**Background**

Mills and mixing plants that pack mortar, putty powder, feed and fertiliser still stack much of their output by hand. They need a palletizing robot arm that stands on the floor beside the packing line, with a gripper for filled sacks. It takes each sack from the line and builds the pallet.

**Goals**

- Handle sacks of up to 50 kg and 150 mm thick, 700 an hour.
- Carry 180 kg at the tool flange, gripper included, at a reach of 2,400 mm from the arm's turning axis to the middle of the flange.
- Serve pallets of 1,200 x 1,000 mm that stand on the floor, from their deck at 144 mm up to a stack of 1,500 mm.
- Work over a sector of at least 270°, and lay a sack in any direction.
- Keep the sack level all the way.
- If the power fails, the arm stays where it is and the sack stays held.

**Constraints**

- Floor area of the stand: 900 x 900 mm at most, on a concrete floor.
- Mass with stand and gripper: 1,100 kg at most.
- Tool interface: ISO 9409-1-125-6-M10, so that customers can fit other grippers.
- Supply: three-phase 380 V through a separate control cabinet, which is not part of this job, and air at 6 bar.
- Place: indoors, in abrasive and sometimes corrosive dust, several shifts a day.
- Volume: 150 a year. It is a middle-priced machine, and cost matters.
- Maker: a small works that welds and machines steel. It has no money for casting patterns, moulds or dies, and can't make precision gear units.

The designer's answer:

**What the arm carries, and how far out**

The payload weighs 180 x 9.81 = 1,770 N. The everyday load is lighter: a gripper of about 60 kg and a 50 kg sack. At 700 sacks an hour a cycle lasts 5.1 s, so the arm collects two million load cycles in under 3,000 hours. Fatigue at the welds therefore matters more than strength.

For the pallet I put the near edge 900 mm from the turning axis. Sack centres then lie about 1,150 to 1,700 out. A shoulder 1,250 high and 190 forward, an upper arm of 1,080 and a forearm of 1,190 cover that band from the deck to the top of the stack. The tool axis stands 220 beyond the wrist's pivot. With the upper arm 30° above level and the forearm 26° below it, the reach is 190 + 935 + 1,070 + 220 = 2,415 mm.

**Level without a fifth motor**

The sack must stay level while two joints tilt the arm. A powered pitch axis would have to hold 1,770 x 0.22 = 390 N m at the very end of the arm, and its mass would load every other joint. Two parallelograms in series do the job with bars. One runs from the turret to a triangle at the elbow, the other from the triangle to the wrist. They also lead those 390 N m back to the turret, so shoulder and elbow feel the payload only at the wrist's pivot. That leaves four motors: waist, shoulder, elbow and tool turn.

The front link works on a crank of 335. With the forearm at its highest, 10° above level, the lever is 335 x sin 27° = 152 mm. With about 60 N m from the wrist's own weight, the link carries 3 kN. The end stop sets its size. I estimate that a fully squeezed wrist pad pushes back with 3,800 N m, which on a lever of 117 mm is 32 kN. A tube of 40 x 30 x 3 buckles at about 70 kN over 1,190 mm.

**Where the elbow's drive sits**

The elbow motor could stand at the shoulder and work through a push rod. Motor and reducer weigh 57 kg, and at the elbow they cost the shoulder 57 x 9.81 x 0.935 = 520 N m at full reach. The rod would save that, but it adds a crank, a rod and two more bearings beside the levelling links. I keep the drive at the elbow.

The upper arm runs beside the forearm, so the forearm can fold past it. The payload then hangs 164 mm off the upper arm's middle and twists it with up to 270 N m. A closed tube hardly gives; one slit along its length would twist by about 2°. I use S355 hollow section, 200 x 120 x 8 for the upper arm and 180 x 100 x 6 for the forearm. At the shoulder's peak of 12,250 N m the larger tube sees about 50 MPa.

**Four joints from bought units**

Each driven joint is a two-stage cycloidal reducer whose main bearings are also the joint's bearings. All four servo motors have brakes and absolute encoders.

- **Waist.** The swing is ±165°, and cables outside the neck would wrap. They go up the axis instead, through a sleeve with a bore of 56 round a trunk of 48. That pushes the motor to one side, where a 25-tooth pinion drives a 95-tooth wheel on a hollow 35:1 reducer, 133:1 in all. A gear shop has to make that pair. Rated torque is 28.6 x 133 x 0.8 = 3,040 N m.
- **Shoulder.** At full reach the payload asks 1,770 x 2.005 = 3,550 N m, and I estimate 6,400 with the arm's own weight. With gripper and a 50 kg sack it is about 5,000. The reducer bears 5,280 at 12 rpm, and the axis runs at 11.7. Twelve M16 screws, at an estimated 100 kN each, hold 12 x 100 x 0.15 x 0.093 = 16.7 kN m by friction, above the peak. The dowel only clocks.
- **Elbow.** The payload asks 1,770 x 1.19 = 2,100 N m, and forearm and wrist add about 800. The reducer gives 3,130 at 15 rpm, only 8 % more, so these parts need weighing too.
- **Tool turn.** Gripper and sack have about 7.5 kg m² of inertia. The rated 155 N m brings them to 220°/s in 0.2 s.

I leave out a spring balancer or counterweight. It would relieve the shoulder, but it is one more large assembly to build and maintain.

Waist, shoulder and elbow each have a padded stop 2° past the controller's limit. The shoulder's forward pad has 768 cm³, which at 3.4 J/cm³ takes 2,600 J; I estimate 2,170 J at full speed and load. The wrist plate stays level, so it also serves as the reference for the forearm's tilt. It carries two stop pads and the sector that two safety switches read.

**Holding a sack without tearing it**

Suction is doubtful on dusty sacks, and side clamps squeeze a soft one out of shape. Two combs of eight fingers close beneath the sack, and a press plate steadies it from above. The fingers hang nearly under their pivots, so weight hardly opens them. Half a sack and half the press force, 620 N at the fingertips, give 620 x 0.054 = 33 N m. A 50 mm cylinder shuts each jaw with 1,178 x 0.069 = 81 N m. Fingers and their bars are stainless against fertiliser; the frame is aluminium to save payload.

**Weld first, bore afterwards**

At 150 a year without patterns, the large pieces are welded from cut plate, tube and turned rings. Welding pulls them out of true. So turret and both arms are stress-relieved first, and only then are reducer seats and faces cut. The turned rings carry stock for this. The three seams that carry the arm are bevelled at 45° and welded through on a backing. I estimate a stress range of 37 MPa there with 180 kg, against fatigue class 71. That class counts two million cycles; endless life allows only 52 MPa, or 39 with a safety factor of 1.35, so the estimate needs a full calculation before release. Motor flanges are turned from aluminium, each spigot to suit the measured bore, so that the input gear runs true.

**Cables, assembly, service**

Cables and air enter through a sealed box, coil in the pedestal, and rise through the waist to a terminal box. A conduit follows the arm. Four leads cross the wrist in free loops, clamped on either side of the pivot.

The turret is built with its drum and reducer and set on the pedestal. Then come waist motor, shoulder reducer, upper arm and shoulder motor, then the elbow in the same order. Triangle and rear link follow, then the wrist, and the front link last. The gripper is built aside and goes on with four screws and two dowels. New grease goes in at each reducer's motor end, and old grease leaves through a plug on the output side. An 8 mm pin through two holes holds each axis at a known angle, from which its encoder is set.

**Check against the brief**

- Sack: met for mass and thickness. The raised press plate leaves about 180 mm at the middle and 171 at its edges. The closed side plates stand about 380 mm apart at their lower edges, so wider sacks are to be tested.
- 700 an hour: to be tested. Two 90° waist swings take about 2.5 s of the 5.1. Lifting, lowering and gripping must fit into the rest; that has to be worked out first.
- Reach: met, 2,415 mm at best, and 2,400 or more at flange heights from about 910 to 1,380. With the fingers just over the pallet deck, the flange's middle reaches about 2,170.
- 180 kg at full reach: missed at full speed. The estimated 6,400 N m exceeds the reducer's 5,280. It is short-time duty near 5 rpm, where the reducer bears 6,800. Gripper and a 50 kg sack are within the rating, but only by about 5 %, on estimated masses. With any heavier load the controller therefore holds the shoulder to 5 rpm, or 30°/s. Even there only about 6 % is left, so the 5,000 and the 6,400 must still be checked with weighed parts. The buyer must say whether 180 kg may move that slowly; if not, the shoulder needs a larger reducer.
- Pallet and stack: met. For the nearest sack at 1,500 the upper arm leans 24° back of its 30°, and the forearm is 9° below level. For the nearest on the deck it hangs 97° down, of 102°.
- Sector and direction: met, 330° and 360°.
- Level: met by the linkage over the whole range.
- Power failure: met for the arm, but missed for the sack, which is held only as long as there is air. Brakes hold 72 x 200 = 14,400 N m at the shoulder and 43 x 150 = 6,450 at the elbow, and the valves stay as they are. How long the jaws hold if the air fails too is to be tested. A power cut may stop the compressor as well, and a sack could then fall on someone. Before release each jaw cylinder needs a rod lock that a spring closes when the pressure drops; it makes the cylinder longer, and the room for it has to be worked out. The press cylinder begins 8 mm ahead of the barrel's end, and a lock as wide as the barrel, 65 mm, would run 17.5 mm into it. The model doesn't have these rod locks yet.
- Floor area: met, 770 x 770 mm over the feet. The eight M20 anchors must still be checked for the buyer's concrete.
- Mass: met. The budget is 850 kg, but my sum over the sections comes to about 960, of 1,100 allowed.
- Tool flange, 380 V and 6 bar: met.
- Dust: seals and enclosures are chosen for it; to be tested. The reducers' life over several shifts a day isn't worked out yet.
- Cost: not costed.

Two weak spots remain. A waist crash at full speed, load and reach bends the stop post, which is then exchanged. And in a hard wrist stop the link pulls 33 mm off the triangle's middle plane, so the triangle must be inspected after one. The offset bends the two 45 x 20 bars that meet at the link's pin with about 180 MPa, of the 225 at which S235 yields in 20 mm plate, before the pull itself is added; this corner must be calculated before release, and thickened if it yields.

design.py (build123d, millimetres) builds the pieces and their assembly, and ends with product, the parts list, where each made piece names the folder of its shop programs. Its other words: bodies: what moves as one, the first standing still; joins: how the copies of a body hold; joints: a tree, each at 0 in the pose drawn; stops: copies that meet at the end of a range; loops: pins that close a linkage; couples: gears, screws, belts and cables; cables: drawn only; order: each copy with the way it comes from, and how far; show: about six seconds of the product at work; stands: false if it is held, hung or bolted down; mounted: what a wall, door or bench holds; yearly: how many are made in a year; spec: the ratings, loads, sizes and flows of such a product; drives: what moves each axis; tools: tool points with their payload; unit: two parts of one bought reducer or screw. Part 1 of 6:

FILE: design.py
"""Four-axis bag palletizer, 180 kg at 2,400 mm, on its pedestal and with its clamshell gripper."""

from collections import namedtuple
from functools import cache
from math import acos, asin, atan2, cos, degrees, hypot, radians, sin, sqrt, tan

from build123d import *


# ---- Axes and linkage. The arm works in the plane y = 0; points of that plane are (x, z).
SHOULDER_OUT, SHOULDER_HIGH = 190, 1250
UPPER_ARM, UPPER_ARM_ANGLE = 1080, 72
FOREARM, FOREARM_ANGLE = 1190, -39
REAR_CRANK, REAR_CRANK_ANGLE = 430, 151
FRONT_CRANK, FRONT_CRANK_ANGLE = 335, 37
TOOL_OUT, TOOL_DOWN = 220, 102
WAIST_SWING, LEAN_BACK, LEAN_FORWARD, ELBOW_UP, ELBOW_DOWN, TOOL_SWING, TOOL_MIDDLE = 165, 30, 70, 55, 47, 180, 90
FORE_HIGHEST, FORE_LOWEST = 10, -102  # the forearm's limits in degrees above level, whatever the shoulder does
OVERTRAVEL = 2  # degrees from a limit in the controller to its stop
ZERO_PIN = 8  # each axis is mastered with a pin through two reamed holes, one in either link
FIT, LARGE_FIT = 0.04, 0.12  # play of a spigot or sliding seat, taken off the shaft; the larger one on the spigots that screws draw home
CENTRING = 0.02  # H7/h6; a motor flange is turned to suit its measured bore. Motor pilot, flange and reducer case together put an input gear 0.03 off its axis
TIGHT = 0.01  # k5 on a bearing's journal
DOWEL_FREE, DOWEL_SLOT_OVER = 1, 4  # a dowel is free by so much either way along its slot; a blind slot is so much deeper than the dowel is thick
WELD_PLAY = 0.4
ROOT_GAP, ROOT_FACE = 1.5, 1  # of the arms' three main seams, which are bevelled at 45 degrees and welded through on a backing
TOOLING, DEEP_TOOLING, TOOLING_SINK = 6.6, 9, (14, 8)  # holes that pin a piece in the welding jig and take screws on the mill's plate

# ---- Pedestal
PEDESTAL_TURN = -6.5
PEDESTAL, PEDESTAL_HIGH, PLATE = 640, 735, 20
LEG, LEG_WALL = 100, 6
TOP_RAIL, LOW_RAIL, LOW_RAIL_Z, RAIL_WALL = 60, 120, 40, 5
FOOT, FOOT_OUT, ANCHOR_IN, ANCHOR_LONG = 190, 20, 33, 55
GUSSET_LONG, GUSSET_HIGH, GUSSET_THICK, GUSSET_ASIDE = 55, 90, 10, 15
CABLE_HOLE = 272  # it also clears the heads of the carrier's screws
STOP_RADIUS, POST_D, POST_HIGH, POST_ROOT = 262, 40, 125, 6
POST_FOOT, POST_CIRCLE, POST_SPIGOT, POST_SPIGOT_LONG = 110, 80, 25, 12
STUD_D, BUFFER_D, BUFFER_LONG, BUFFER_WASHER = 55, 80, 60, (70, 6)

# ---- Waist
BASE_D, BASE_THICK, BASE_BOSS, BASE_SEAT, BASE_CIRCLE = 380, 24, 306, 2, 340
PILOT = 4  # depth of the recess that centres a reducer's carrier
DRUM_D, DRUM_Z, DRUM_BORE, DRUM_SPIGOT, DRUM_SEAT = 400, 760, 390, 392, 3
GEAR_CASE_LONG, GEAR_CASE_WIDE, GEAR_CASE_THICK, GEAR_CASE_Z = 510, 430, 40, 868
GEAR_ROOM, PINION_ROOM, PINION_ROOM_DEEP = 312, 76, 30
MODULE, WHEEL_TEETH, PINION_TEETH, BACKLASH, WHEEL_WIDE, WHEEL_WEB = 2.5, 95, 25, 0.12, 22, 12
WAIST_MOTOR_ANGLE, MOTOR_PAD = 150, 25
MOTOR_PAD_PLATE, MOTOR_PAD_HOLE, MOTOR_PAD_SEAT, MOTOR_PAD_CIRCLE = 30, 108, 8, 146  # the plate before it is faced, its cut hole, the depth of the pilot's seat, and the tooling holes' circle
SLEEVE_D, SLEEVE_BORE, SLEEVE_FLANGE, SLEEVE_CIRCLE, SLEEVE_TOP = 68, 56, 110, 90, 935
SUN_BORE, SUN_SEAT, SUN_FLANGE, SUN_CIRCLE, WHEEL_Z = 72, 92, 130, 112, 882
SUN_FLOAT, SUN_RELIEF, SUN_RELIEF_DEEP = 0.6, 95, 1  # the housing shoulders of the sun's bearings touch the outer rings only

# ---- Turret
FLOOR_REAR, FLOOR_FRONT, FLOOR_WIDE, EYE_BOLT_IN = -320, 340, 500, 30
CHEEK_Y, CHEEK_THICK, CHEEK_FOOT, CHEEK_HEAD, CHEEK_TOP = -135, 15, -314, -181, 1356
WINDOW_REAR, WINDOW_FRONT, WINDOW_HIGH = -234, -22, 95
SCALLOP = 18  # at the cheek's corner, where the seams of shelf and barrel would cross
SHELF_Y, SHELF_WIDE, SHELF_THICK = -145, 110, 15
HORN_REAR, HORN_FRONT, HORN_R = -181, 10, 42
SADDLE_REAR, SADDLE_FRONT, SADDLE_NEAR, SADDLE_FAR, WALL, WALL_IN = 75, 335, -145, 25, 12, 2
RIB_FOOT, RIB_HEAD = 100, 78
BARREL_D, BARREL_Y, BARREL_NECK, BARREL_NECK_LONG = 330, -150, 240, 40
BLACK_D, BLACK_RIM, BLACK_HIGH, BLACK_FLOOR, BLACK_CIRCLE, SHOULDER_MOTOR_ANGLE = 300, 10, 40, 15, 260, 200
BLACK_SPIGOT, BARREL_SEAT, BORE_RELIEF = 20, 58, 4  # the spigot also keeps a wall between the motor's blind threads and the grease room

# ---- Stops of shoulder, elbow and wrist
# Squeezed to 55 %, a pad takes 3.4 J for each cm3. What it gets is the energy of links and rotor with 180 kg at full speed, and the work of their weight over that stroke.
Pad = namedtuple("Pad", "long wide high screw pitch seat")
SHOULDER_PAD, FORWARD_PAD = Pad(100, 50, 70, 8, 50, 8), Pad(120, 80, 80, 8, 70, 8)  # they take 1,200 and 2,630 J, and get 560 and 2,170
ELBOW_PAD, LOWER_PAD = Pad(80, 32, 40, 6, 44, 8), Pad(100, 45, 60, 8, 50, 8)  # they take 350 and 920 J, and get 200 and 720
WRIST_PAD = Pad(50, 40, 25, 5, 28, 6)  # within 4.5 degrees it takes 140 J and pushes back with 3,800 N m, which the levelling links bear
STOP_PLATE, FORWARD_PLATE, STOP_IN, STOP_ANGLE = 50, 80, 4, 240  # either dog of the shoulder meets its pad when it points at this angle
BACK_DOG_WIDE, BACK_DOG_REACH, BACK_PAD_AT = 70, 224, 182
FORWARD_DOG_TIP, FORWARD_DOG_FLARE, FORWARD_PAD_AT = 30, 55, 210
BACK_BLOCK_FRONT, BACK_BLOCK_HIGH = 325, 112
FORWARD_BLOCK_REAR, FORWARD_BLOCK_HEEL, FORWARD_BLOCK_FRONT, FORWARD_BLOCK_HIGH, FORWARD_BLOCK_BACK = -78, -60, 90, 152, 35
ELBOW_DOG_FROM, ELBOW_DOG_TO, ELBOW_DOG_HIGH, ELBOW_PAD_UNDER = 150, 260, 50, 4
UPPER_FLANK, ELBOW_PAD_AT, ELBOW_LUG, ELBOW_LUG_HIGH = 30, 184, 40, 38
LOWER_FLANK, LOWER_PAD_AT, ELBOW_BLOCK = 27, 205, 50
WRIST_PAD_AT, WRIST_DOG, WRIST_DOG_ASIDE = 113, 30, 32  # the dog stands so many degrees above the forearm's middle, seen from the wrist's pivot
WRIST_RIM, WRIST_EAR, WRIST_HEEL, WRIST_TOOTH = 84, 16, -92, 150

# ---- The forearm's two limit switches, and the sector that they read
SWITCH_TRIP, SLOW_ZONE = 1, 25  # degrees past a limit at which both are uncovered, and before that in which one is
SENSOR_AT, SENSOR_FACE, SENSOR_FROM, SENSOR_LONG, SENSOR_WIDE, SENSOR_HIGH = 76, 10, 66, 44, 26, 12
SECTOR_IN, SECTOR_THICK, SECTOR_CIRCLE = 60, 12, 132

# ---- Arms
UPPER_DEEP, UPPER_WIDE, RING_Y, RING_PROUD = 200, 120, 92, 12  # hub and housing are rings that stand proud of the tube on both sides, so the seams stay clear of their faces
UPPER_WALL, HUB_D, HUB_BORE, HUB_FLOOR, HUB_COVER = 8, 260, 220, 28, 3
BACKING, BACKING_WIDE = 4, 18
ELBOW_FLANGE, ELBOW_SPIGOT = 15, 20
FORE_DEEP, FORE_WIDE, FORE_EDGE = 180, 100, 12
FORE_WALL, STRIP_WIDE, STRIP_ANGLE, WELD_GROOVE = 6, 94, 166, 10
HEAD_D, HEAD_FLARE, HEAD_BORE = 236, 400, 172
HEAD_SPIGOT, HEAD_WALL, HEAD_POCKET_DEEP = 15, 18, 50
DISC_D, DISC_THICK, DISC_CIRCLE = 210, 15, 190
BOSS_D, BOSS_LONG, BOSS_SEAT = 110, 144, 30

# ---- Levelling linkage. Triangle, turret horn and wrist horn lie in one plane.
LINKAGE_Y = -76
BAR, CORNER_D, TRIANGLE_HUB, TRIANGLE_NECK, TRIANGLE_EYE = 45, 80, 108, 100, 120
HUB_Y, HUB_LONG, CAP_THICK, CAP_CIRCLE = -72, 59, 20, 88
SEAL_ROOM, CAP_SPIGOT, CAP_ROOM, CAP_ROOM_DEEP = 9, 3, 65, 14  # the cap's room is the 65 that a 32008 X wants free before its cup
CAGE_PROUD, CUP_RING, CUP_RING_WALL = 2, 5, 3.5  # a taper bearing's cage stands out behind its cup, and wants 4 free; a ring keeps the circlip that far off
LINK_DEEP, LINK_WIDE, LINK_WALL = 40, 30, 3
EYE_D, EYE_LIP, EYE_LIP_D, EYE_GAP = 85, 7, 62, 2  # an eye reaches equally far past both sides of its bearing
PIN_SHANK, PIN_COLLAR, PIN_THREAD, PIN_THREAD_LONG, PIN_RELIEF = 25, 44, 20, 31, 4.15
CIRCLIP_D, CIRCLIP, CIRCLIP_GROOVE = {68: 71, 72: 75, 80: 83.5}, 2.5, 2.65  # DIN 472: the groove's diameter by the bore
LINK_CAP, LINK_CAP_BOSS = 5, 9

# ---- Wrist
WRIST_R, WRIST_FRONT, WRIST_HORN_FOOT = 60, 317, 125
DECK_LONG, DECK_THICK, WRIST_OUTPUT = 170, 30, 66
DECK_SPOT, WELD_STOP, WELD_STOP_DEEP = 1, 60, 3  # the reducer's spot face; the deck's welds stop at a notch beside the two flanges
LEAD_IN, LEAD_IN_ANGLE = 2.5, 30  # for the O-rings, at both mouths of the deck's bore
SHAFT_HEAD, SHAFT_HEAD_THICK, SPACER_D = 84, 10, 60
TOOL_MOTOR_FLANGE, TOOL_MOTOR_SPIGOT, TOOL_MOTOR_RING = 32, 12, 7.5
TOOL_RECESS, TOOL_RECESS_DEEP = 80, 18  # ISO 9409-1: the centring bore 80 H7, 10 deep below the heads of the carrier's screws
TOOL_NECK, TOOL_D, TOOL_THICK, TOOL_CIRCLE = 105, 160, 14, 125  # ISO 9409-1-125-6-M10, with the rim 160 h8

# ---- Gripper. Its origin is the middle of the tool flange's face.
MOUNT_LONG, MOUNT_THICK, MOUNT_SEAT, MOUNT_BOLT = 230, 15, 4, 95
SPACER_HIGH, BRIDGE = 30, 10
FRAME_BOLT, FRAME_BOLT_SINK, FRAME_DOWEL = 55, 18, 77
BEAM_LONG, BEAM_WIDE, BEAM_HIGH, END_PLATE = 726, 40, 60, 12
BEAM_Y = 150
SLOT_MOUTH, SLOT_LIP, SLOT_WIDE, SLOT_DEEP, SLOT_PITCH, CORE_PITCH = 8.2, 3, 16.5, 9, 30, 26  # slot 8 profile
RAIL_THICK, RAIL_SCREW, PAD_LONG, PAD_THICK = 20, 250, 190, 12
CROSS_X, CROSS_WIDE, CROSS_PITCH = 228, 60, 36
JAW_X, JAW_LEAN, JAW_SHAFT, JAW_STUB, JAW_Y = 128, 13, 25, 20, 200
PILLOW_HIGH, PILLOW_LONG, PILLOW_WIDE, PILLOW_FOOT, PILLOW_PITCH = 36.5, 140, 38, 13, 105  # UCP205
ARM_HUB, ARM_IN, ARM_OUT, ARM_DOWN, ARM_SCREWS = 66, 33, 60, 175, (75, 135)
SIDE_PLATE_LONG, SIDE_PLATE_HIGH, SIDE_PLATE = 520, 120, 8
FINGERS, FINGER_PITCH, FINGER_BAR_LONG = 8, 70, 530
FINGER_D, FINGER_SHANK, FINGER_R, FINGER_BEND, FINGER_TIP, FINGER_BAR = 16, 38, 35, 95, 120, 25
LEVER, LEVER_THICK, LEVER_HUB, LEVER_EYE, LEVER_Y, JAW_STROKE, CLEVIS_PIN = 75, 15, 56, 30, 75, 60, 12
CYLINDER, CYLINDER_BORE, ROD_D, CYLINDER_CAP, CYLINDER_BODY = 65, 50, 20, 30, 106  # ISO 15552, bore 50
JAW_CYLINDER_REAR, JAW_CYLINDER_LONG = 27, CYLINDER_BODY + JAW_STROKE
PRESS_BORE, PRESS_STROKE, PRESS_OUT, PRESS_DEEP, PRESS_WIDE, PRESS_LONG = 40, 125, 95, 54, 120, 169  # a guided cylinder; it stands so far out on a bag
GUIDE_D, GUIDE_PITCH, GUIDE_TAIL, YOKE, YOKE_THICK, YOKE_GAP = 16, 86, 25, 44, 16, 6
PRESS_PLATE_LONG, PRESS_PLATE_WIDE, PRESS_PLATE = 270, 400, 8
ISLAND_LONG, ISLAND_WIDE, ISLAND_HIGH = 200, 50, 20

# ---- Harness
BOX_X, BOX_LONG, BOX_WIDE, BOX_HIGH, BOX_WALL, BOX_CORNER, BOX_LID = 105, 200, 180, 96, 4, 22, 6
BOARD_LONG, BOARD_WIDE, BOARD_THICK, BOARD_EDGE, BOARD_Y, STANDOFF = 80, 60, 1.6, 4, -28, 10
BATTERY_PLUG, CELL_Y, CELL_HOLDER = (8, 22), -12, 52
JUNCTION_REAR, JUNCTION_FRONT, JUNCTION_WIDE, JUNCTION_HIGH, JUNCTION_Z = -36, 74, 80, 90, 975
Conduit = namedtuple("Conduit", "d axis tab branch aside")  # its axis above the arm and beside a clip's screw; a branch's size, and its axis beside its screws
TRUNK_D, UPPER_CONDUIT, FORE_CONDUIT, UPPER_CONDUIT_Z = 48, Conduit(35, 21, 27, 46, 33), Conduit(28, 17.5, 23.5, 40, 30), 55  # as thick as their leads need
UPPER_CLIPS, FORE_CLIPS, UPPER_BRANCH, FORE_BRANCH = (270, 560, 790), (230, 520, 780), 890, 880
CLAMP_LONG, CLAMP_WIDE, CLAMP_SHELL, CLAMP_LANE, CLAMP_PITCH = 76, 20, 14, 12, 62  # one on each side of the wrist's pivot grips the four leads that cross it
FORE_CLAMP, WRIST_CLAMP, WRIST_COUPLING = (1030, 24), (185, 20), (292, 32)  # on the forearm's top, and on the wrist's far plate

Motor = namedtuple("Motor", "name side corners pilot circle screw flange long cap cap_high shaft shaft_long key power signal kg")
MOTOR_7K5 = Motor("AC servo motor 180 frame 400 V 7.5 kW 1500 rpm 48 N m, oil seal, thermal protector, 24 V brake 72 N m, 17-bit absolute encoder",
                  176, 230, 114.3, 200, 12, 20, 270, 84, 30, 42, 80, 12, 32, 20, 33)
MOTOR_4K5 = Motor("AC servo motor 180 frame 400 V 4.5 kW 1500 rpm 28.6 N m, oil seal, thermal protector, 24 V brake 43 N m, 17-bit absolute encoder",
                  176, 230, 114.3, 200, 12, 20, 220, 84, 30, 35, 65, 10, 32, 20, 23)
MOTOR_0K75 = Motor("AC servo motor 80 frame 400 V 0.75 kW 3000 rpm 2.4 N m, oil seal, thermal protector, 24 V brake 2.4 N m, 17-bit absolute encoder",
                  80, 104, 70, 90, 6, 8, 122, 52, 22, 19, 35, 6, 16, 12, 3.6)
Reducer = namedtuple("Reducer", "name ratio carrier spigot flange flange_from flange_to long case_circle case_screws case_screw out_circle out_screws out_screw dowel sun hollow kg outlet")
WAIST_REDUCER = Reducer("hollow two-stage cycloidal reducer size 320, 35:1, 3130 N m, tilting moment 20 kN m", 35, 290, 326, 388, 44, 72, 112, 362, 12, 16, 236, 12, 16, 12, 100, SUN_BORE, 64, (0, 70))
SHOULDER_REDUCER = Reducer("two-stage cycloidal reducer size 500, 200:1, 4900 N m at 15 rpm, 5280 at 12 rpm, 6800 at 5 rpm", 200, 240, 280, 330, 28, 56, 135, 306, 16, 12, 186, 12, 16, 12, 34, 0, 54, (0, 75))
ELBOW_REDUCER = Reducer("two-stage cycloidal reducer size 320, 150:1, 3130 N m at 15 rpm, 4360 at 5 rpm", 150, 200, 236, 280, 24, 46, 115, 258, 16, 10, 150, 16, 12, 10, 28, 0, 34, (0, 55))
TOOL_REDUCER = Reducer("two-stage cycloidal reducer size 20, 81:1, 167 N m", 81, 96, 124, 148, 22, 40, 62, 136, 12, 6, 62, 6, 8, 6, 16, 0, 4.7, (-41, 0))
OUTLET, OUTLET_RING = 5, 6  # grease goes in at the motor's end, and out through this passage in the carrier; an O-ring seals it to the link
Bearing = namedtuple("Bearing", "name bore outside wide grams cup", defaults=(None,))
SUN_BEARING = Bearing("deep groove ball bearing 6816, 80x100x10", 80, 100, 10, 150)
TRIANGLE_BEARING = Bearing("taper roller bearing 32008 X, 40x68x19", 40, 68, 19, 280, 14.5)
WRIST_BEARING = Bearing("taper roller bearing 32010 X, 50x80x20", 50, 80, 20, 380, 15.5)
LINK_BEARING = Bearing("sealed spherical roller bearing BS2-2207-2RS, 35x72x28", 35, 72, 28, 520)
GUIDE_BEARING = Bearing("sealed double-row angular contact ball bearing 3207-2RS, 35x72x27", 35, 72, 27, 440)
TURRET_SEAL, TRIANGLE_SEAL, WRIST_SEAL = (SLEEVE_D, 85, 8), (50, TRIANGLE_BEARING.outside, 8), (SPACER_D, WRIST_BEARING.outside, 8)  # DIN 3760
CORD, GROOVE_WIDE, GROOVE_DEEP = 3, 4.15, 2.35  # O-rings
FINE_CORD, PILOT_RECESS, PILOT_RECESS_DEEP = 1.5, 6, 1.15  # the O-ring under a motor's face lies round its pilot

# ---- Metric screws
PITCH = {3: 0.5, 4: 0.7, 5: 0.8, 6: 1, 8: 1.25, 10: 1.5, 12: 1.75, 16: 2, 20: 2.5}
TAP_DRILL = {3: 2.5, 4: 3.3, 5: 4.2, 6: 5, 8: 6.8, 10: 8.5, 12: 10.2, 16: 14, 20: 17.5}
POINT = 0.3  # length of a twist drill's point, in diameters
CLEAR = {3: 3.4, 4: 4.5, 5: 5.5, 6: 6.6, 8: 9, 10: 11, 12: 13.5, 16: 17.5, 20: 22}
HEAD = {3: 5.5, 4: 7, 5: 8.5, 6: 10, 8: 13, 10: 16, 12: 18, 16: 24, 20: 30}
COUNTERBORE = {5: 10, 6: 11, 8: 15, 10: 18, 12: 20}
NUT = {8: (13, 6.8, 9.1), 20: (30, 18, 24)}  # ISO 7040: across flats, thread, height
WASHER = {8: (8.4, 16, 1.6), 10: (10.5, 20, 2), 20: (21, 37, 3)}  # ISO 7089
HARD_WASHER = {12: (13, 20, 2), 16: (17, 28, 2.5)}  # ISO 7092, 300 HV: they keep class 12.9 heads from sinking into mild steel


def polar(radius, angle, about=(0, 0)):
    return about[0] + radius * cos(radians(angle)), about[1] + radius * sin(radians(angle))


def turned(point, angle):
    c, s = cos(radians(angle)), sin(radians(angle))
    return point[0] * c - point[1] * s, point[0] * s + point[1] * c


def ring(count, circle, first=0):
    return [polar(circle / 2, first + k * 360 / count) for k in range(count)]


def grid(us, vs):
    return [(u, v) for u in us for v in vs]


def both(size):
    return -size, size


def leg_of(radius, other):
    return sqrt(radius**2 - other**2)


# ---- Places that follow from the sizes
SHOULDER = (SHOULDER_OUT, SHOULDER_HIGH)
ELBOW = polar(UPPER_ARM, UPPER_ARM_ANGLE, SHOULDER)
WRIST = polar(FOREARM, FOREARM_ANGLE, ELBOW)
REAR_PIN, FRONT_PIN = polar(REAR_CRANK, REAR_CRANK_ANGLE), polar(FRONT_CRANK, FRONT_CRANK_ANGLE)
LINK_PINS = [polar(REAR_CRANK, REAR_CRANK_ANGLE, SHOULDER), polar(REAR_CRANK, REAR_CRANK_ANGLE, ELBOW),
             polar(FRONT_CRANK, FRONT_CRANK_ANGLE, ELBOW), polar(FRONT_CRANK, FRONT_CRANK_ANGLE, WRIST)]
LEG_AT, RAIL_LONG, LEG_LONG = (PEDESTAL - LEG) / 2, PEDESTAL - 2 * LEG, PEDESTAL_HIGH - 2 * PLATE
BASE_Z = PEDESTAL_HIGH - BASE_SEAT
FLOOR_Z = GEAR_CASE_Z + GEAR_CASE_THICK
FLOOR_TOP = FLOOR_Z + PLATE
GEAR_CENTRES = MODULE * (WHEEL_TEETH + PINION_TEETH) / 2
WAIST_MOTOR = polar(GEAR_CENTRES, WAIST_MOTOR_ANGLE)
WAIST_MOTOR_Z = FLOOR_TOP + MOTOR_PAD
BARREL_R = BARREL_D / 2
UPPER_Y, RING_LONG = RING_Y + RING_PROUD, UPPER_WIDE + 2 * RING_PROUD
SHOULDER_OUTPUT, ELBOW_OUTPUT = RING_Y + PILOT, FORE_WIDE / 2 - PILOT
BARREL_LONG = SHOULDER_OUTPUT - SHOULDER_REDUCER.flange_to - BARREL_Y
NECK = leg_of(HEAD_D / 2 + HEAD_FLARE, FORE_DEEP / 2 + HEAD_FLARE)  # where the forearm's head meets its tube
FORK = -2 * LINKAGE_Y
FORK_OUT = FORK / 2 + PLATE
LEAN = 90 - UPPER_ARM_ANGLE
DECK_Z = TOOL_REDUCER.flange_to - DECK_SPOT - WRIST_OUTPUT
BEAM_TOP = MOUNT_SEAT - MOUNT_THICK - SPACER_HIGH - BRIDGE
RAIL_Z = BEAM_TOP - BEAM_HIGH - RAIL_THICK
JAW_Z = RAIL_Z - PAD_THICK - PILLOW_HIGH
FRAME_WIDE = 2 * BEAM_Y + BEAM_WIDE
LEVER_LEAN = degrees(asin(JAW_STROKE / 2 / LEVER))
LEVER_PIN = polar(LEVER, 90 - LEVER_LEAN, (JAW_X, JAW_Z))
JAW_CYLINDER_CENTRES = LEVER_PIN[0] + CROSS_X
ON_FLOOR, HANGING = (Align.CENTER, Align.CENTER, Align.MIN), (Align.CENTER, Align.CENTER, Align.MAX)


# ======== Features that many pieces share ========

NORMALS = {"+X": (1, 0, 0), "-X": (-1, 0, 0), "+Y": (0, 1, 0), "-Y": (0, -1, 0), "+Z": (0, 0, 1), "-Z": (0, 0, -1)}


class Holes(namedtuple("Holes", "kind size face level at depth through sink turn", defaults=(True, 0, 0))):
    """Like holes in one face. kind: drilled, reamed, bored or spotfaced (size: diameter); clear, tapped, counterbored or countersunk (size: thread).
    face: the way that face looks; level: its coordinate; at: the other two coordinates of each hole; turn: how far face and holes are then turned about z."""

    def points(self):
        k = "XYZ".index(self.face[1])
        return [(*turned((x, y), self.turn), z) for x, y, z in ((*p[:k], self.level, *p[k:]) for p in self.at)]

    def normal(self):
        return (*turned(NORMALS[self.face], self.turn), NORMALS[self.face][2])

    def mouths(self):
        return [Plane(p, z_dir=self.normal()).location for p in self.points()]

    def seats(self, piece=Location(), lift=0):
        """Where the screws of these holes sit, on a piece that is placed so."""
        return [piece * mouth * Pos(0, 0, lift - self.sink) for mouth in self.mouths()]

    def threads(self):
        ends = [(p, tuple(Vector(p) - Vector(self.normal()) * self.depth)) for p in self.points()]
        return [{"male": False, "d": self.size, "pitch": PITCH[self.size], "from": a, "to": b} for a, b in ends]


def cut_holes(*patterns):
    for holes in patterns:
        size, depth = holes.size, holes.depth
        d = CLEAR[size] if holes.kind in ("clear", "counterbored", "countersunk") else size
        with Locations(*holes.mouths()):
            Cylinder(d / 2, depth, align=HANGING, mode=Mode.SUBTRACT)
            if holes.kind == "tapped" and not holes.through:
                Cylinder(TAP_DRILL[size] / 2, depth + 3 * PITCH[size], align=HANGING, mode=Mode.SUBTRACT)
            if holes.kind == "drilled" and not holes.through:
                with Locations((0, 0, -depth)):
                    Cone(0, d / 2, POINT * d, align=HANGING, mode=Mode.SUBTRACT)
            if holes.kind == "counterbored":
                Cylinder(COUNTERBORE[size] / 2, holes.sink, align=HANGING, mode=Mode.SUBTRACT)
            if holes.kind == "countersunk":  # ISO 10642 head
                Cone(d / 2, 1.12 * size, 1.12 * size - d / 2, align=HANGING, mode=Mode.SUBTRACT)
            if holes.kind == "bored":
                Cone(d / 2, d / 2 + 0.5, 0.5, align=HANGING, mode=Mode.SUBTRACT)


class DowelSlot(namedtuple("DowelSlot", "dowel face level at depth through", defaults=(False,))):
    """It points along x, at the spigot or the other dowel that locates the piece, so its dowel only clocks it."""

    def section(self):
        with BuildSketch(Plane((*self.at, self.level), x_dir=(1, 0, 0), z_dir=NORMALS[self.face])) as slot:
            SlotCenterToCenter(2 * DOWEL_FREE, self.dowel + FIT)
        return slot.sketch


class Turned(namedtuple("Turned", "start outside inside grooves edge root", defaults=((), (), 0.8, 0))):
    """A round piece along z. outside, inside: steps (diameter, up to z), where a diameter of 0 is solid; grooves: (diameter at the bottom, from z, width, inside?).
    Every outer corner is chamfered by edge; inner corners above z = 0 are filled by root."""

    def corners(self):
        end, points = self.outside[-1][1], []
        for steps, way in ((self.outside, 1), (self.inside or [(0, end)], -1)):
            side = [p for (d, z), low in zip(steps, (self.start, *(z for _, z in steps))) for p in ((d / 2, low), (d / 2, z))]
            points += side[::way]
        chamfered = []
        for a, b, c in zip(points[-1:] + points, points, points[1:] + points[:1]):
            u, v = Vector(b) - Vector(a), Vector(c) - Vector(b)
            size = min(self.edge if u.cross(v).Z > 0 else self.root * (b[1] > 0), 0.4 * u.length, 0.4 * v.length)
            if b[0] > 0 and size:
                chamfered += [tuple(Vector(b) - u.normalized() * size)[:2], tuple(Vector(b) + v.normalized() * size)[:2]]
            else:
                chamfered.append(b)
        return chamfered

    def section(self):
        with BuildSketch(Plane.XZ) as half:
            Polygon(*self.corners(), align=None)
            for d, z, width, inside in self.grooves:
                with Locations((d / 2, z)):
                    Rectangle(5, width, align=(Align.MAX if inside else Align.MIN, Align.MIN), mode=Mode.SUBTRACT)
        return half.sketch


def o_ring_groove(spigot, z):
    return spigot - 2 * GROOVE_DEEP, z - GROOVE_WIDE / 2, GROOVE_WIDE, False


def circlip_groove(bearing, z):
    return CIRCLIP_D[bearing.outside], z, CIRCLIP_GROOVE, True


def ring_tooling(reducer, long):
    """Two holes through a reducer's housing, between its screws. They are opened out at both ends, so that the screws' heads lie below the faces that are trued."""
    at = ring(2, reducer.case_circle)
    return [Holes("drilled", d, face, level, at, deep, through) for face, level in (("-Z", 0), ("+Z", long)) for d, deep, through in ((*TOOLING_SINK, False), (DEEP_TOOLING, long / 2, True))]


def zero_hole(level, at, depth, face="+Z"):
    return Holes("reamed", ZERO_PIN, face, level, [at], depth)


def pad_threads(pad, face, level, along, z, turn):
    return Holes("tapped", pad.screw, face, level, [(along + aside, z) for aside in both(pad.pitch / 2)], 2.5 * pad.screw, False, turn=turn)


def clamp_threads(face, level, middle, row, depth, through=True):
    return Holes("tapped", 6, face, level, [polar(aside, row, middle) for aside in both(CLAMP_PITCH / 2)], depth, through)


def box_section(plane, wide, high, wall):
    """Rectangular hollow section, EN 10219."""
    with BuildSketch(plane) as section:
        RectangleRounded(wide, high, 2 * wall)
        RectangleRounded(wide - 2 * wall, high - 2 * wall, wall, mode=Mode.SUBTRACT)
    return section.sketch


def tangent_point(point, centre, radius, side):
    """Where a line from point touches a circle; side 1 passes the circle on its right, seen from the point."""
    dx, dy = point[0] - centre[0], point[1] - centre[1]
    return polar(radius, degrees(atan2(dy, dx) + side * acos(radius / hypot(dx, dy))), centre)


def gear_outline(teeth):
    """Involute spur teeth of 20 degrees, one tooth on +x."""
    pitch = MODULE * teeth / 2
    base, root, tip = pitch * cos(radians(20)), pitch - 1.25 * MODULE, pitch + MODULE

    def half_angle(r):
        roll = acos(min(base / r, 1))
        return 90 / teeth + degrees(tan(radians(20)) - radians(20) - tan(roll) + roll - BACKLASH / 2 / pitch)

    radii = [max(base, root) + (tip - max(base, root)) * f for f in (0, 0.1, 0.3, 0.6, 1)]
    edges = []
    for k in range(teeth):
        at, foot = k * 360 / teeth, half_angle(radii[0])
        for side in (-1, 1):
            edges.append(Edge.make_spline([Vector(polar(r, at + side * half_angle(r))) for r in radii]))
            if base > root:
                edges.append(Edge.make_line(polar(root, at + side * foot), polar(base, at + side * foot)))
        edges.append(Edge.make_three_point_arc(polar(tip, at - half_angle(tip)), polar(tip, at), polar(tip, at + half_angle(tip))))
        edges.append(Edge.make_three_point_arc(polar(root, at + foot), polar(root, at + 180 / teeth), polar(root, at + 360 / teeth - foot)))
    return Face(Wire(edges))


def keyway(shaft, width):
    """DIN 6885: how far the hub's keyway reaches from the axis."""
    return shaft / 2 + (2.8 if width <= 6 else 3.3)


def cut_keyway(shaft, width, low, high):
    with Locations((0, 0, low)):
        Box(keyway(shaft, width), width, high - low, align=(Align.MIN, Align.CENTER, Align.MIN), mode=Mode.SUBTRACT)


# ======== Pedestal ========

LEG_VENT = Holes("drilled", 6, "+X", LEG / 2, [(0, LEG_LONG - 100)], LEG_WALL)


def make_pedestal_leg():
    with BuildPart() as leg:
        extrude(box_section(Plane.XY, LEG, LEG, LEG_WALL), LEG_LONG)
        cut_holes(LEG_VENT)
    return leg.part


RAIL_VENT = Holes("drilled", 6, "-Z", 0, [(0, 0)], RAIL_WALL)
BOX_SCREWS, EARTH_SCREW = grid(both(BOX_WIDE / 2 + 8), both(25)), (-66, -25)
RAIL_BOX_HOLES = Holes("tapped", 6, "+Z", LOW_RAIL, [(BOX_X + x, y) for x, y in (*BOX_SCREWS, EARTH_SCREW)], RAIL_WALL)


def pedestal_rail(high, *holes):
    with BuildPart() as rail:
        extrude(box_section(Plane.YZ.shift_origin((0, 0, high / 2)), LEG, high, RAIL_WALL), RAIL_LONG / 2, both=True)
        cut_holes(RAIL_VENT, *holes)
    return rail.part


def make_top_rail():
    return pedestal_rail(TOP_RAIL)


def make_low_rail():
    return pedestal_rail(LOW_RAIL)


def make_connector_rail():
    return pedestal_rail(LOW_RAIL, RAIL_BOX_HOLES)


BASE_BOLTS, BASE_DOWEL = ring(8, BASE_CIRCLE, 22.5), [(BASE_CIRCLE / 2, 0)]
TOP_SEAT = Holes("bored", BASE_D, "+Z", PLATE, [(0, 0)], BASE_SEAT, False)
TOP_BOLTS = Holes("clear", 20, "+Z", PLATE - BASE_SEAT, BASE_BOLTS, PLATE - BASE_SEAT)
TOP_TOOLING = Holes("drilled", TOOLING, "+Z", PLATE, ring(4, BASE_D + 26, 45), PLATE)
TOP_DOWEL = Holes("reamed", 12, "+Z", PLATE - BASE_SEAT, BASE_DOWEL, PLATE - BASE_SEAT)
TOP_POST = [Holes("drilled", POST_SPIGOT, "+Z", PLATE, [(STOP_RADIUS, 0)], PLATE), Holes("tapped", 16, "+Z", PLATE, [(STOP_RADIUS + x, y) for x, y in ring(4, POST_CIRCLE, 45)], PLATE)]
WAIST_ZERO = (-100, -200)  # the pin goes in when the turret stands square to the pedestal
TOP_ZERO = zero_hole(PLATE, WAIST_ZERO, PLATE)


def make_pedestal_top():
    with BuildPart() as top:
        with BuildSketch():
            RectangleRounded(PEDESTAL, PEDESTAL, 2 * LEG_WALL)
            Circle(CABLE_HOLE / 2, mode=Mode.SUBTRACT)
        extrude(amount=PLATE)
        cut_holes(TOP_SEAT, TOP_BOLTS, TOP_DOWEL, TOP_TOOLING, TOP_ZERO, *TOP_POST)
    return top.part


ANCHOR_AT = FOOT / 2 - ANCHOR_IN
FOOT_ANCHORS = Holes("clear", 20, "+Z", PLATE, [(ANCHOR_AT, -ANCHOR_AT), (-ANCHOR_AT, ANCHOR_AT)], PLATE)


def make_foot():
    with BuildPart() as foot:
        with BuildSketch():
            RectangleRounded(FOOT, FOOT, 10)
        extrude(amount=PLATE)
        cut_holes(FOOT_ANCHORS)
    return foot.part


def make_gusset():
    with BuildPart() as gusset:
        with BuildSketch():
            Polygon((0, 0), (GUSSET_LONG, 0), (GUSSET_LONG, GUSSET_THICK), (GUSSET_THICK, GUSSET_HIGH), (0, GUSSET_HIGH), align=None)
        extrude(amount=GUSSET_THICK)
    return gusset.part


STOP_POST = Turned(-POST_SPIGOT_LONG, [(POST_SPIGOT - FIT, 0), (POST_FOOT, PLATE), (POST_D, POST_HIGH)], root=POST_ROOT)
POST_BOLTS = Holes("clear", 16, "+Z", PLATE, ring(4, POST_CIRCLE, 45), PLATE)


def make_stop_post():
    """It holds the drive's peak, 29 kN, and yields at 47 kN, before its screws or the stud do. Struck at full speed, load and reach, it takes the 1.9 kJ by bending, and is exchanged."""
    with BuildPart() as post:
        revolve(STOP_POST.section(), Axis.Z)
        cut_holes(POST_BOLTS)
    return post.part


STUD_LONG = GEAR_CASE_THICK + BUFFER_LONG
STUD_SCREW = Holes("tapped", 8, "+Z", STUD_LONG, [(0, 0)], 16, False)


def make_stop_stud():
    """It is welded under the floor and into a notch of the gear case. Its buffer meets the post 2 degrees past either limit of the waist."""
    with BuildPart() as stud:
        Cylinder(STUD_D / 2, STUD_LONG, align=ON_FLOOR)
        cut_holes(STUD_SCREW)
    return stud.part


BUFFER_WASHER_BODY = Turned(0, [BUFFER_WASHER], edge=0.6)
BUFFER_WASHER_SCREW = Holes("countersunk", 8, "+Z", BUFFER_WASHER[1], [(0, 0)], BUFFER_WASHER[1])


def make_buffer_washer():
    with BuildPart() as washer:
        revolve(BUFFER_WASHER_BODY.section(), Axis.Z)
        cut_holes(BUFFER_WASHER_SCREW)
    return washer.part


# ======== Waist ========

def output_bolts(reducer):
    return ring(reducer.out_screws, reducer.out_circle, 180 / reducer.out_screws)


def output_dowel(reducer):
    """Over one of the carrier's posts, between two output screws, and inside their circle where they stand close."""
    return [(reducer.out_circle / 2 - (reducer.dowel if reducer.out_screws > 6 else 0), 0)]


def output_slot(reducer, face, level):
    """In the floor of the recess that centres the carrier."""
    return DowelSlot(reducer.dowel, face, level, output_dowel(reducer)[0], reducer.dowel + DOWEL_SLOT_OVER)


def case_bolts(reducer):
    return ring(reducer.case_screws, reducer.case_circle, 180 / reducer.case_screws)


def side_drain(reducer, radius, z):
    """In a link that faces its carrier: the carrier's outlet goes on into it, and out through a plug in its rim."""
    reach = reducer.outlet[1]
    return [Holes("tapped", 8, "-Y", -radius, [(0, z)], 14, False), Holes("drilled", TAP_DRILL[8], "-Y", -radius, [(0, z)], radius - reach + 4, False),
            Holes("drilled", OUTLET, "-Z", PILOT, [(0, -reach)], z - PILOT, False)]


def motor_bolts(motor):
    return ring(4, motor.circle, 45)


def motor_seat(motor, face):
    """The bore for a motor's pilot, and the recess for its O-ring."""
    return [(motor.pilot, face - PILOT_RECESS_DEEP), (motor.pilot + PILOT_RECESS, face)]


CARRIER_Z, CARRIER_O_RING = DRUM_Z - BASE_Z, 76  # the ring keeps the grease round the sleeve from the carrier's screw holes
BASE_FLANGE = Turned(0, [(BASE_D - LARGE_FIT, BASE_THICK), (BASE_BOSS, CARRIER_Z + PILOT)],
                     [(SLEEVE_D + 0.2, CARRIER_Z - GROOVE_DEEP), (CARRIER_O_RING + 2 * CORD + 0.5, CARRIER_Z), (WAIST_REDUCER.carrier, CARRIER_Z + PILOT)])
BASE_CARRIER_BOLTS = Holes("clear", 16, "-Z", 0, output_bolts(WAIST_REDUCER), CARRIER_Z)
BASE_DRAIN = [Holes("tapped", 8, "-Z", 0, [WAIST_REDUCER.outlet], 12, False), Holes("drilled", OUTLET, "-Z", 0, [WAIST_REDUCER.outlet], CARRIER_Z)]  # at the lowest point of the grease room
BASE_HOLES = [BASE_CARRIER_BOLTS, Holes("tapped", 20, "-Z", 0, BASE_BOLTS, BASE_THICK), Holes("reamed", 12, "-Z", 0, BASE_DOWEL, BASE_THICK),
              Holes("tapped", 6, "-Z", 0, ring(4, SLEEVE_CIRCLE), 12, False), *BASE_DRAIN[::-1]]
BASE_SLOT = output_slot(WAIST_REDUCER, "+Z", CARRIER_Z)
BASE_TOOLING = Holes("drilled", TOOLING, "-Z", 0, ring(2, 170, 45), CARRIER_Z)


def make_base_flange():
    with BuildPart() as flange:
        revolve(BASE_FLANGE.section(), Axis.Z)
        cut_holes(*BASE_HOLES, BASE_TOOLING)
        extrude(BASE_SLOT.section(), -BASE_SLOT.depth, mode=Mode.SUBTRACT)
    return flange.part


SLEEVE_SEAL_Z = 14
CABLE_SLEEVE = Turned(-10, [(SLEEVE_FLANGE, 0), (SLEEVE_D, SLEEVE_TOP - BASE_Z)], [(SLEEVE_BORE, SLEEVE_TOP - BASE_Z)], [o_ring_groove(SLEEVE_D + 0.2, SLEEVE_SEAL_Z)], 1.5)
SLEEVE_BOLTS = Holes("clear", 6, "-Z", CABLE_SLEEVE.start, ring(4, SLEEVE_CIRCLE), -CABLE_SLEEVE.start)


def make_cable_sleeve():
    with BuildPart() as sleeve:
        revolve(CABLE_SLEEVE.section(), Axis.Z)
        cut_holes(SLEEVE_BOLTS)
    return sleeve.part


DRUM_HIGH = GEAR_CASE_Z + DRUM_SEAT - DRUM_Z
DRUM = Turned(0, [(DRUM_D, DRUM_HIGH - DRUM_SEAT - 0.5), (DRUM_SPIGOT - LARGE_FIT, DRUM_HIGH)], [(DRUM_BORE, WAIST_REDUCER.flange_to), (WAIST_REDUCER.spigot, DRUM_HIGH)], edge=1)
DRUM_BOLTS = Holes("clear", 16, "+Z", DRUM_HIGH, case_bolts(WAIST_REDUCER), DRUM_HIGH - WAIST_REDUCER.flange_to)


def make_drum():
    with BuildPart() as drum:
        revolve(DRUM.section(), Axis.Z)
        cut_holes(DRUM_BOLTS)
    return drum.part


DRUM_O_RING = 331
CASE_SEAT = Holes("bored", DRUM_SPIGOT, "-Z", 0, [(0, 0)], DRUM_SEAT, False)
CASE_BOLTS = Holes("tapped", 16, "-Z", DRUM_SEAT, [turned(at, WAIST_MOTOR_ANGLE) for at in case_bolts(WAIST_REDUCER)], 26, False)
CASE_TOOLING = Holes("drilled", TOOLING, "+Z", GEAR_CASE_THICK, grid(both(180), both(180)), GEAR_CASE_THICK)
CASE_PINION_ROOM = Holes("spotfaced", PINION_ROOM, "+Z", GEAR_CASE_THICK, [WAIST_MOTOR], PINION_ROOM_DEEP, False)
CASE_ZERO = zero_hole(GEAR_CASE_THICK, WAIST_ZERO, GEAR_CASE_THICK)


def gear_case_outline():
    with BuildSketch() as outline:
        RectangleRounded(GEAR_CASE_LONG, GEAR_CASE_WIDE, 20)
        with Locations((-STOP_RADIUS, 0)):
            Circle((STUD_D + WELD_PLAY) / 2, mode=Mode.SUBTRACT)
    return outline.sketch


def make_gear_case():
    with BuildPart() as case:
        extrude(gear_case_outline(), GEAR_CASE_THICK)
        Cylinder(GEAR_ROOM / 2, GEAR_CASE_THICK, align=ON_FLOOR, mode=Mode.SUBTRACT)
        cut_holes(CASE_SEAT, CASE_BOLTS, CASE_PINION_ROOM, CASE_TOOLING, CASE_ZERO)
        with BuildSketch(Plane.XY.offset(DRUM_SEAT)):  # O-ring groove
            Circle(DRUM_O_RING / 2 + GROOVE_WIDE)
            Circle(DRUM_O_RING / 2, mode=Mode.SUBTRACT)
        extrude(amount=GROOVE_DEEP, mode=Mode.SUBTRACT)
    return case.part


WHEEL = Turned(0, [(MODULE * (WHEEL_TEETH + 2), WHEEL_WIDE)], [(SUN_SEAT, WHEEL_WEB), (SUN_FLANGE, WHEEL_WIDE)])
WHEEL_BOLTS = Holes("clear", 8, "+Z", WHEEL_WEB, ring(6, SUN_CIRCLE), WHEEL_WEB)


def make_waist_wheel():
    with BuildPart() as wheel:
        revolve(WHEEL.section(), Axis.Z)
        extrude(gear_outline(WHEEL_TEETH), WHEEL_WIDE, dir=(0, 0, 1), mode=Mode.INTERSECT)
        cut_holes(WHEEL_BOLTS)
    return wheel.part


COLLAR = 8  # from a large motor's flange to the shoulder of its shaft
PINION_Z, PINION_WIDE, PINION_HUB, PINION_WASHER = WHEEL_Z - 1, WHEEL_WIDE + 2, 54, (44, 6)
PINION_LONG = WAIST_MOTOR_Z - COLLAR - PINION_Z
PINION = Turned(0, [(MODULE * (PINION_TEETH + 2), PINION_WIDE), (PINION_HUB, PINION_LONG)], [(PINION_WASHER[0] + 0.5, PINION_WASHER[1]), (MOTOR_4K5.shaft, PINION_LONG)], edge=0.6)


def make_waist_pinion():
    with BuildPart() as pinion:
        revolve(PINION.section(), Axis.Z)
        extrude(gear_outline(PINION_TEETH), PINION_LONG, dir=(0, 0, 1), mode=Mode.INTERSECT)
        cut_keyway(MOTOR_4K5.shaft, MOTOR_4K5.key, 0, PINION_LONG)
    return pinion.part


END_WASHER = Turned(0, [PINION_WASHER], edge=0.6)
END_WASHER_SCREW = Holes("countersunk", 8, "+Z", PINION_WASHER[1], [(0, 0)], PINION_WASHER[1])


def make_end_washer():
    with BuildPart() as washer:
        revolve(END_WASHER.section(), Axis.Z)
        cut_holes(END_WASHER_SCREW)
    return washer.part


# ======== Turret. Its upright plates are drawn in the plane of the arm, about the shoulder's axis. ========

FLOOR_LEVEL, SHELF_LEVEL = FLOOR_TOP - SHOULDER_HIGH, CHEEK_TOP - SHOULDER_HIGH
SUN_SEAT_DEEP = SUN_BEARING.wide + SUN_FLOAT
FLOOR_BORES = [Holes("bored", SUN_BEARING.outside, "-Z", 0, [(0, 0)], SUN_SEAT_DEEP, False), Holes("spotfaced", SUN_RELIEF, "-Z", SUN_SEAT_DEEP, [(0, 0)], SUN_RELIEF_DEEP, False),
               Holes("bored", TURRET_SEAL[1], "-Z", SUN_SEAT_DEEP + SUN_RELIEF_DEEP, [(0, 0)], PLATE - SUN_SEAT_DEEP - SUN_RELIEF_DEEP)]
FLOOR_TOOLING = Holes("drilled", TOOLING, "+Z", PLATE, CASE_TOOLING.at, PLATE)
FLOOR_PORTS = Holes("tapped", 8, "+Z", PLATE, grid((-97, -57), [-110]), PLATE)  # grease nipple and vent screw, behind the cheek's window
FLOOR_EYES = Holes("tapped", 16, "+Z", PLATE, grid((FLOOR_REAR + EYE_BOLT_IN, FLOOR_FRONT - EYE_BOLT_IN), both(FLOOR_WIDE / 2 - EYE_BOLT_IN)), PLATE)  # four eye bolts DIN 580 lift the turret, or the folded robot
FLOOR_ZERO = zero_hole(PLATE, WAIST_ZERO, PLATE)


def make_turret_floor():
    with BuildPart() as floor:
        with BuildSketch():
            with Locations(((FLOOR_FRONT + FLOOR_REAR) / 2, 0)):
                RectangleRounded(FLOOR_FRONT - FLOOR_REAR, FLOOR_WIDE, 10)
            with Locations(WAIST_MOTOR):
                Circle(PINION_ROOM / 2, mode=Mode.SUBTRACT)
        extrude(amount=PLATE)
        cut_holes(*FLOOR_BORES, FLOOR_PORTS, FLOOR_EYES, FLOOR_ZERO, FLOOR_TOOLING)
    return floor.part

PAD_RECESS = Holes("spotfaced", MOTOR_4K5.pilot + PILOT_RECESS, "+Z", MOTOR_PAD, [(0, 0)], PILOT_RECESS_DEEP, False)
PAD_HOLES = [Holes("bored", MOTOR_4K5.pilot, "+Z", MOTOR_PAD - PILOT_RECESS_DEEP, [(0, 0)], MOTOR_PAD_SEAT, False), Holes("tapped", 12, "+Z", MOTOR_PAD, motor_bolts(MOTOR_4K5), MOTOR_PAD)]
PAD_TOOLING = [Holes("drilled", d, "+Z", MOTOR_PAD, ring(4, MOTOR_PAD_CIRCLE), deep, through) for d, deep, through in ((*TOOLING_SINK, False), (TOOLING, MOTOR_PAD, True))]


def make_motor_pad():
    """Its face and the pilot's seat are cut on the welded and stress-relieved turret. The seat ends well above the seal weld at the foot of the hole."""
    with BuildPart() as pad:
        with BuildSketch():
            RectangleRounded(MOTOR_4K5.side + 4, MOTOR_4K5.side + 4, 15)
            Circle(MOTOR_PAD_HOLE / 2, mode=Mode.SUBTRACT)
        extrude(amount=MOTOR_PAD)
        cut_holes(PAD_RECESS, *PAD_HOLES, *PAD_TOOLING)
    return pad.part


def make_cheek():
    front = SADDLE_REAR - SHOULDER_OUT
    with BuildPart() as cheek:
        with BuildSketch():
            Polygon((CHEEK_FOOT - SHOULDER_OUT, FLOOR_LEVEL), (front, FLOOR_LEVEL), (front, SHELF_LEVEL), (CHEEK_HEAD - SHOULDER_OUT, SHELF_LEVEL), align=None)
            Circle(BARREL_R, mode=Mode.SUBTRACT)
            with Locations((-leg_of(BARREL_R, SHELF_LEVEL), SHELF_LEVEL)):
                Circle(SCALLOP, mode=Mode.SUBTRACT)
            with Locations(((WINDOW_REAR + WINDOW_FRONT) / 2 - SHOULDER_OUT, FLOOR_LEVEL)):
                RectangleRounded(WINDOW_FRONT - WINDOW_REAR, 2 * WINDOW_HIGH, 6, mode=Mode.SUBTRACT)
        extrude(amount=CHEEK_THICK)
    return cheek.part


SADDLE_DRAIN = Holes("drilled", 10, "+Z", PLATE, [(128 - SHOULDER_OUT, FLOOR_LEVEL + 18)], PLATE)


def make_saddle():
    with BuildPart() as saddle:
        with BuildSketch():
            with Locations((SADDLE_REAR - SHOULDER_OUT, FLOOR_LEVEL)):
                Rectangle(SADDLE_FRONT - SADDLE_REAR, -FLOOR_LEVEL, align=(Align.MIN, Align.MIN))
            Circle(BARREL_R, mode=Mode.SUBTRACT)
        extrude(amount=PLATE)
        cut_holes(SADDLE_DRAIN)
    return saddle.part


WALL_WIDE = SADDLE_FAR - SADDLE_NEAR - 2 * PLATE
REAR_WALL_X, FRONT_WALL_X = SADDLE_REAR + WALL_IN, SADDLE_FRONT - WALL_IN - WALL
WALL_Y = (SADDLE_FAR + SADDLE_NEAR) / 2
JUNCTION_SCREWS = [(-66, 20), (-66, 70)]  # beside the waist's axis, and above the junction box's underside
WALL_BRACKET_HOLES = Holes("tapped", 6, "-Z", 0, [(y - WALL_Y, JUNCTION_Z + z - FLOOR_TOP) for y, z in JUNCTION_SCREWS], WALL)


def saddle_wall(inner_face, *holes):
    """It reaches up to the barrel; the notch at its foot vents and drains the box."""
    with BuildPart() as wall:
        with BuildSketch():
            Rectangle(WALL_WIDE, -FLOOR_LEVEL - leg_of(BARREL_R, inner_face - SHOULDER_OUT), align=(Align.CENTER, Align.MIN))
            if holes:
                Circle(10, mode=Mode.SUBTRACT)
        extrude(amount=WALL)
        cut_holes(*holes)
    return wall.part


def make_rear_wall():
    return saddle_wall(REAR_WALL_X + WALL, WALL_BRACKET_HOLES)


def make_front_wall():
    return saddle_wall(FRONT_WALL_X)


SHELF_LONG = SHOULDER_OUT - leg_of(BARREL_R, SHELF_LEVEL + SHELF_THICK / 2) - CHEEK_HEAD
SHELF_MITRE = degrees(asin((SHELF_LEVEL + SHELF_THICK / 2) / BARREL_R))


def make_shelf():
    """Its front end is mitred to lie on the barrel."""
    slant = SHELF_THICK / 2 * tan(radians(SHELF_MITRE))
    with BuildPart() as shelf:
        with BuildSketch():
            Polygon((0, -SHELF_THICK / 2), (SHELF_LONG - slant, -SHELF_THICK / 2), (SHELF_LONG + slant, SHELF_THICK / 2), (0, SHELF_THICK / 2), align=None)
        extrude(amount=SHELF_WIDE / 2, both=True)
    return shelf.part


RIB_ANGLE = degrees(atan2(CHEEK_TOP - FLOOR_TOP, CHEEK_HEAD - CHEEK_FOOT))
RIB_LONG = (CHEEK_TOP - FLOOR_TOP - WALL * cos(radians(RIB_ANGLE))) / sin(radians(RIB_ANGLE))


def make_cheek_rib():
    with BuildPart() as rib:
        with BuildSketch():
            Polygon((0, 0), (RIB_LONG, 0), (RIB_LONG, RIB_HEAD), (0, RIB_FOOT), align=None)
        extrude(amount=WALL)
    return rib.part


def pin_hole(*at):
    return Holes("bored", PIN_SHANK, "+Z", PLATE, at, PLATE)


HORN_PIN = pin_hole(REAR_PIN)


def make_horn():
    level = SHELF_LEVEL + SHELF_THICK
    rear, front = (HORN_REAR - SHOULDER_OUT, level), (HORN_FRONT - SHOULDER_OUT, level)
    nose = (front[0], level + 6)
    with BuildPart() as horn:
        with BuildSketch():
            Polygon(rear, front, nose, tangent_point(nose, REAR_PIN, HORN_R, 1), REAR_PIN, tangent_point(rear, REAR_PIN, HORN_R, -1), align=None)
            with Locations(REAR_PIN):
                Circle(HORN_R)
        extrude(amount=PLATE)
        cut_holes(HORN_PIN)
    return horn.part


BACK_DOG_ANGLE, FORWARD_DOG_ANGLE = STOP_ANGLE - OVERTRAVEL - LEAN_BACK - LEAN, STOP_ANGLE + OVERTRAVEL + LEAN_FORWARD - LEAN
FORWARD_DOG_REACH = FORWARD_PAD_AT + FORWARD_PAD.long / 2
SHOULDER_ZERO = (FORWARD_DOG_REACH - 20, 17)  # in the forward dog; the pin goes on into the stop block when the arm stands at UPPER_ARM_ANGLE
BACK_PAD_THREADS = pad_threads(SHOULDER_PAD, "-Y", BACK_DOG_WIDE / 2 + SHOULDER_PAD.high, BACK_PAD_AT, STOP_PLATE / 2, STOP_ANGLE)
FORWARD_PAD_THREADS = pad_threads(FORWARD_PAD, "+Y", -FORWARD_PAD.high, FORWARD_PAD_AT, FORWARD_PLATE / 2, STOP_ANGLE)
BLOCK_ZERO = zero_hole(STOP_PLATE, turned(SHOULDER_ZERO, FORWARD_DOG_ANGLE), STOP_PLATE)


def make_stop_block():
    """It carries the pad that ends the backward lean. The two dogs run in tracks side by side, so that each clears the other's block."""
    crest = turned((BACK_PAD_AT - SHOULDER_PAD.long / 2, BACK_PAD_THREADS.level), STOP_ANGLE)
    toe, front, shoulder = crest[0] + (FLOOR_LEVEL - crest[1]) / tan(radians(STOP_ANGLE)), BACK_BLOCK_FRONT - SHOULDER_OUT, FLOOR_LEVEL + BACK_BLOCK_HIGH
    with BuildPart() as block:
        with BuildSketch():
            Polygon(crest, (toe, FLOOR_LEVEL), (front, FLOOR_LEVEL), (front, shoulder), (front / 2, crest[1]), align=None)
        extrude(amount=STOP_PLATE)
        cut_holes(BACK_PAD_THREADS, BLOCK_ZERO)
    return block.part


def make_forward_block():
    """It carries the pad that ends the forward lean: 31 kN and 3 MPa under the loaded arm's weight, and 130 kN at full speed. Its heel stands clear of the waist motor."""
    inner, outer, face = FORWARD_PAD_AT - FORWARD_PAD.long / 2, FORWARD_DOG_REACH + 5, FORWARD_PAD_THREADS.level
    rear, heel, front = (x - SHOULDER_OUT for x in (FORWARD_BLOCK_REAR, FORWARD_BLOCK_HEEL, FORWARD_BLOCK_FRONT))
    with BuildPart() as block:
        with BuildSketch():
            Polygon(*(turned(corner, STOP_ANGLE) for corner in ((outer, face), (inner, face), (inner, face - FORWARD_BLOCK_BACK))),
                    (rear, FLOOR_LEVEL + FORWARD_BLOCK_HIGH), (heel, FLOOR_LEVEL), (front, FLOOR_LEVEL), align=None)
        extrude(amount=FORWARD_PLATE)
        cut_holes(FORWARD_PAD_THREADS)
    return block.part


BARREL = Turned(0, [(BARREL_D, BARREL_LONG)], [(SHOULDER_REDUCER.spigot, BARREL_SEAT), (SHOULDER_REDUCER.spigot - BORE_RELIEF, BARREL_LONG - BARREL_NECK_LONG), (BARREL_NECK, BARREL_LONG)], edge=1)
BARREL_TOOLING = ring_tooling(SHOULDER_REDUCER, BARREL_LONG)
BARREL_HOLES = [Holes("tapped", 12, "-Z", 0, case_bolts(SHOULDER_REDUCER), 25, False), Holes("tapped", 10, "+Z", BARREL_LONG, ring(8, BLACK_CIRCLE, 22.5), 18, False)]


def make_shoulder_barrel():
    """Both faces and both seats are cut on the welded and stress-relieved turret."""
    with BuildPart() as barrel:
        revolve(BARREL.section(), Axis.Z)
        cut_holes(*BARREL_HOLES, *BARREL_TOOLING)
    return barrel.part


GREASE_PORTS = [(0, -103)]  # the nipple, beside a large motor


def flange_holes(motor, face, bolts, screw, under, ports, grease):
    """A motor flange's screws, its motor's threads, and its grease inlet."""
    return [Holes("clear", screw, "+Z", face, bolts, face), Holes("tapped", motor.screw, "+Z", face, motor_bolts(motor), 2 * motor.screw - 1, False),
            Holes("tapped", grease, "+Z", face, ports, 12, False), Holes("drilled", TAP_DRILL[grease], "+Z", face, ports, face - under)]


SHOULDER_FLANGE = Turned(-BLACK_SPIGOT, [(BARREL_NECK - CENTRING, 0), (BLACK_D, BLACK_HIGH)], [*motor_seat(MOTOR_7K5, BLACK_FLOOR), (BLACK_D - 2 * BLACK_RIM, BLACK_HIGH)],
                         [o_ring_groove(BARREL_NECK, -BLACK_SPIGOT / 2)], 0.6)
SHOULDER_FLANGE_HOLES = flange_holes(MOTOR_7K5, BLACK_FLOOR, ring(8, BLACK_CIRCLE, 22.5), 10, SHOULDER_FLANGE.start, GREASE_PORTS, 8)


def make_shoulder_motor_flange():
    with BuildPart() as flange:
        revolve(SHOULDER_FLANGE.section(), Axis.Z)
        cut_holes(*SHOULDER_FLANGE_HOLES)
    return flange.part


# ======== Upper arm ========

HOUSING_D = ELBOW_REDUCER.flange
HUB_COPE, HOUSING_COPE, UPPER_BEVEL = HUB_D + 2 * ROOT_GAP, HOUSING_D + 2 * ROOT_GAP, UPPER_WALL - ROOT_FACE
UPPER_FROM = round(leg_of(HUB_COPE / 2, UPPER_DEEP / 2 - UPPER_WALL) + 0.5)
UPPER_TO = UPPER_ARM - round(leg_of(HOUSING_COPE / 2, UPPER_DEEP / 2 - UPPER_WALL) + 0.5)
BRANCH_SCREWS = both(14)
UPPER_CLIP_HOLES = Holes("tapped", 6, "+Y", UPPER_DEEP / 2, [(x, UPPER_CONDUIT_Z - UPPER_CONDUIT.tab) for x in UPPER_CLIPS], UPPER_WALL)
UPPER_BRANCH_HOLES = Holes("tapped", 6, "+Y", UPPER_DEEP / 2, [(UPPER_BRANCH + x, UPPER_CONDUIT_Z - UPPER_CONDUIT.aside) for x in BRANCH_SCREWS], UPPER_WALL)
UPPER_VENT = Holes("drilled", DEEP_TOOLING, "+Z", UPPER_WIDE, grid((HUB_D / 2 + 20, UPPER_ARM - HOUSING_D / 2 - 20), both(66)), UPPER_WIDE)
ELBOW_ZERO, ELBOW_ZERO_ANGLE = (220, -24), 204  # in the forearm's dog; the pin goes in from behind the upper arm when the forearm makes this angle with it
UPPER_ZERO_AT = polar(UPPER_ARM, 0, turned(ELBOW_ZERO, ELBOW_ZERO_ANGLE))
UPPER_ZERO = [zero_hole(UPPER_WIDE, UPPER_ZERO_AT, UPPER_WALL), Holes("drilled", 12, "-Z", 0, [UPPER_ZERO_AT], UPPER_WALL)]
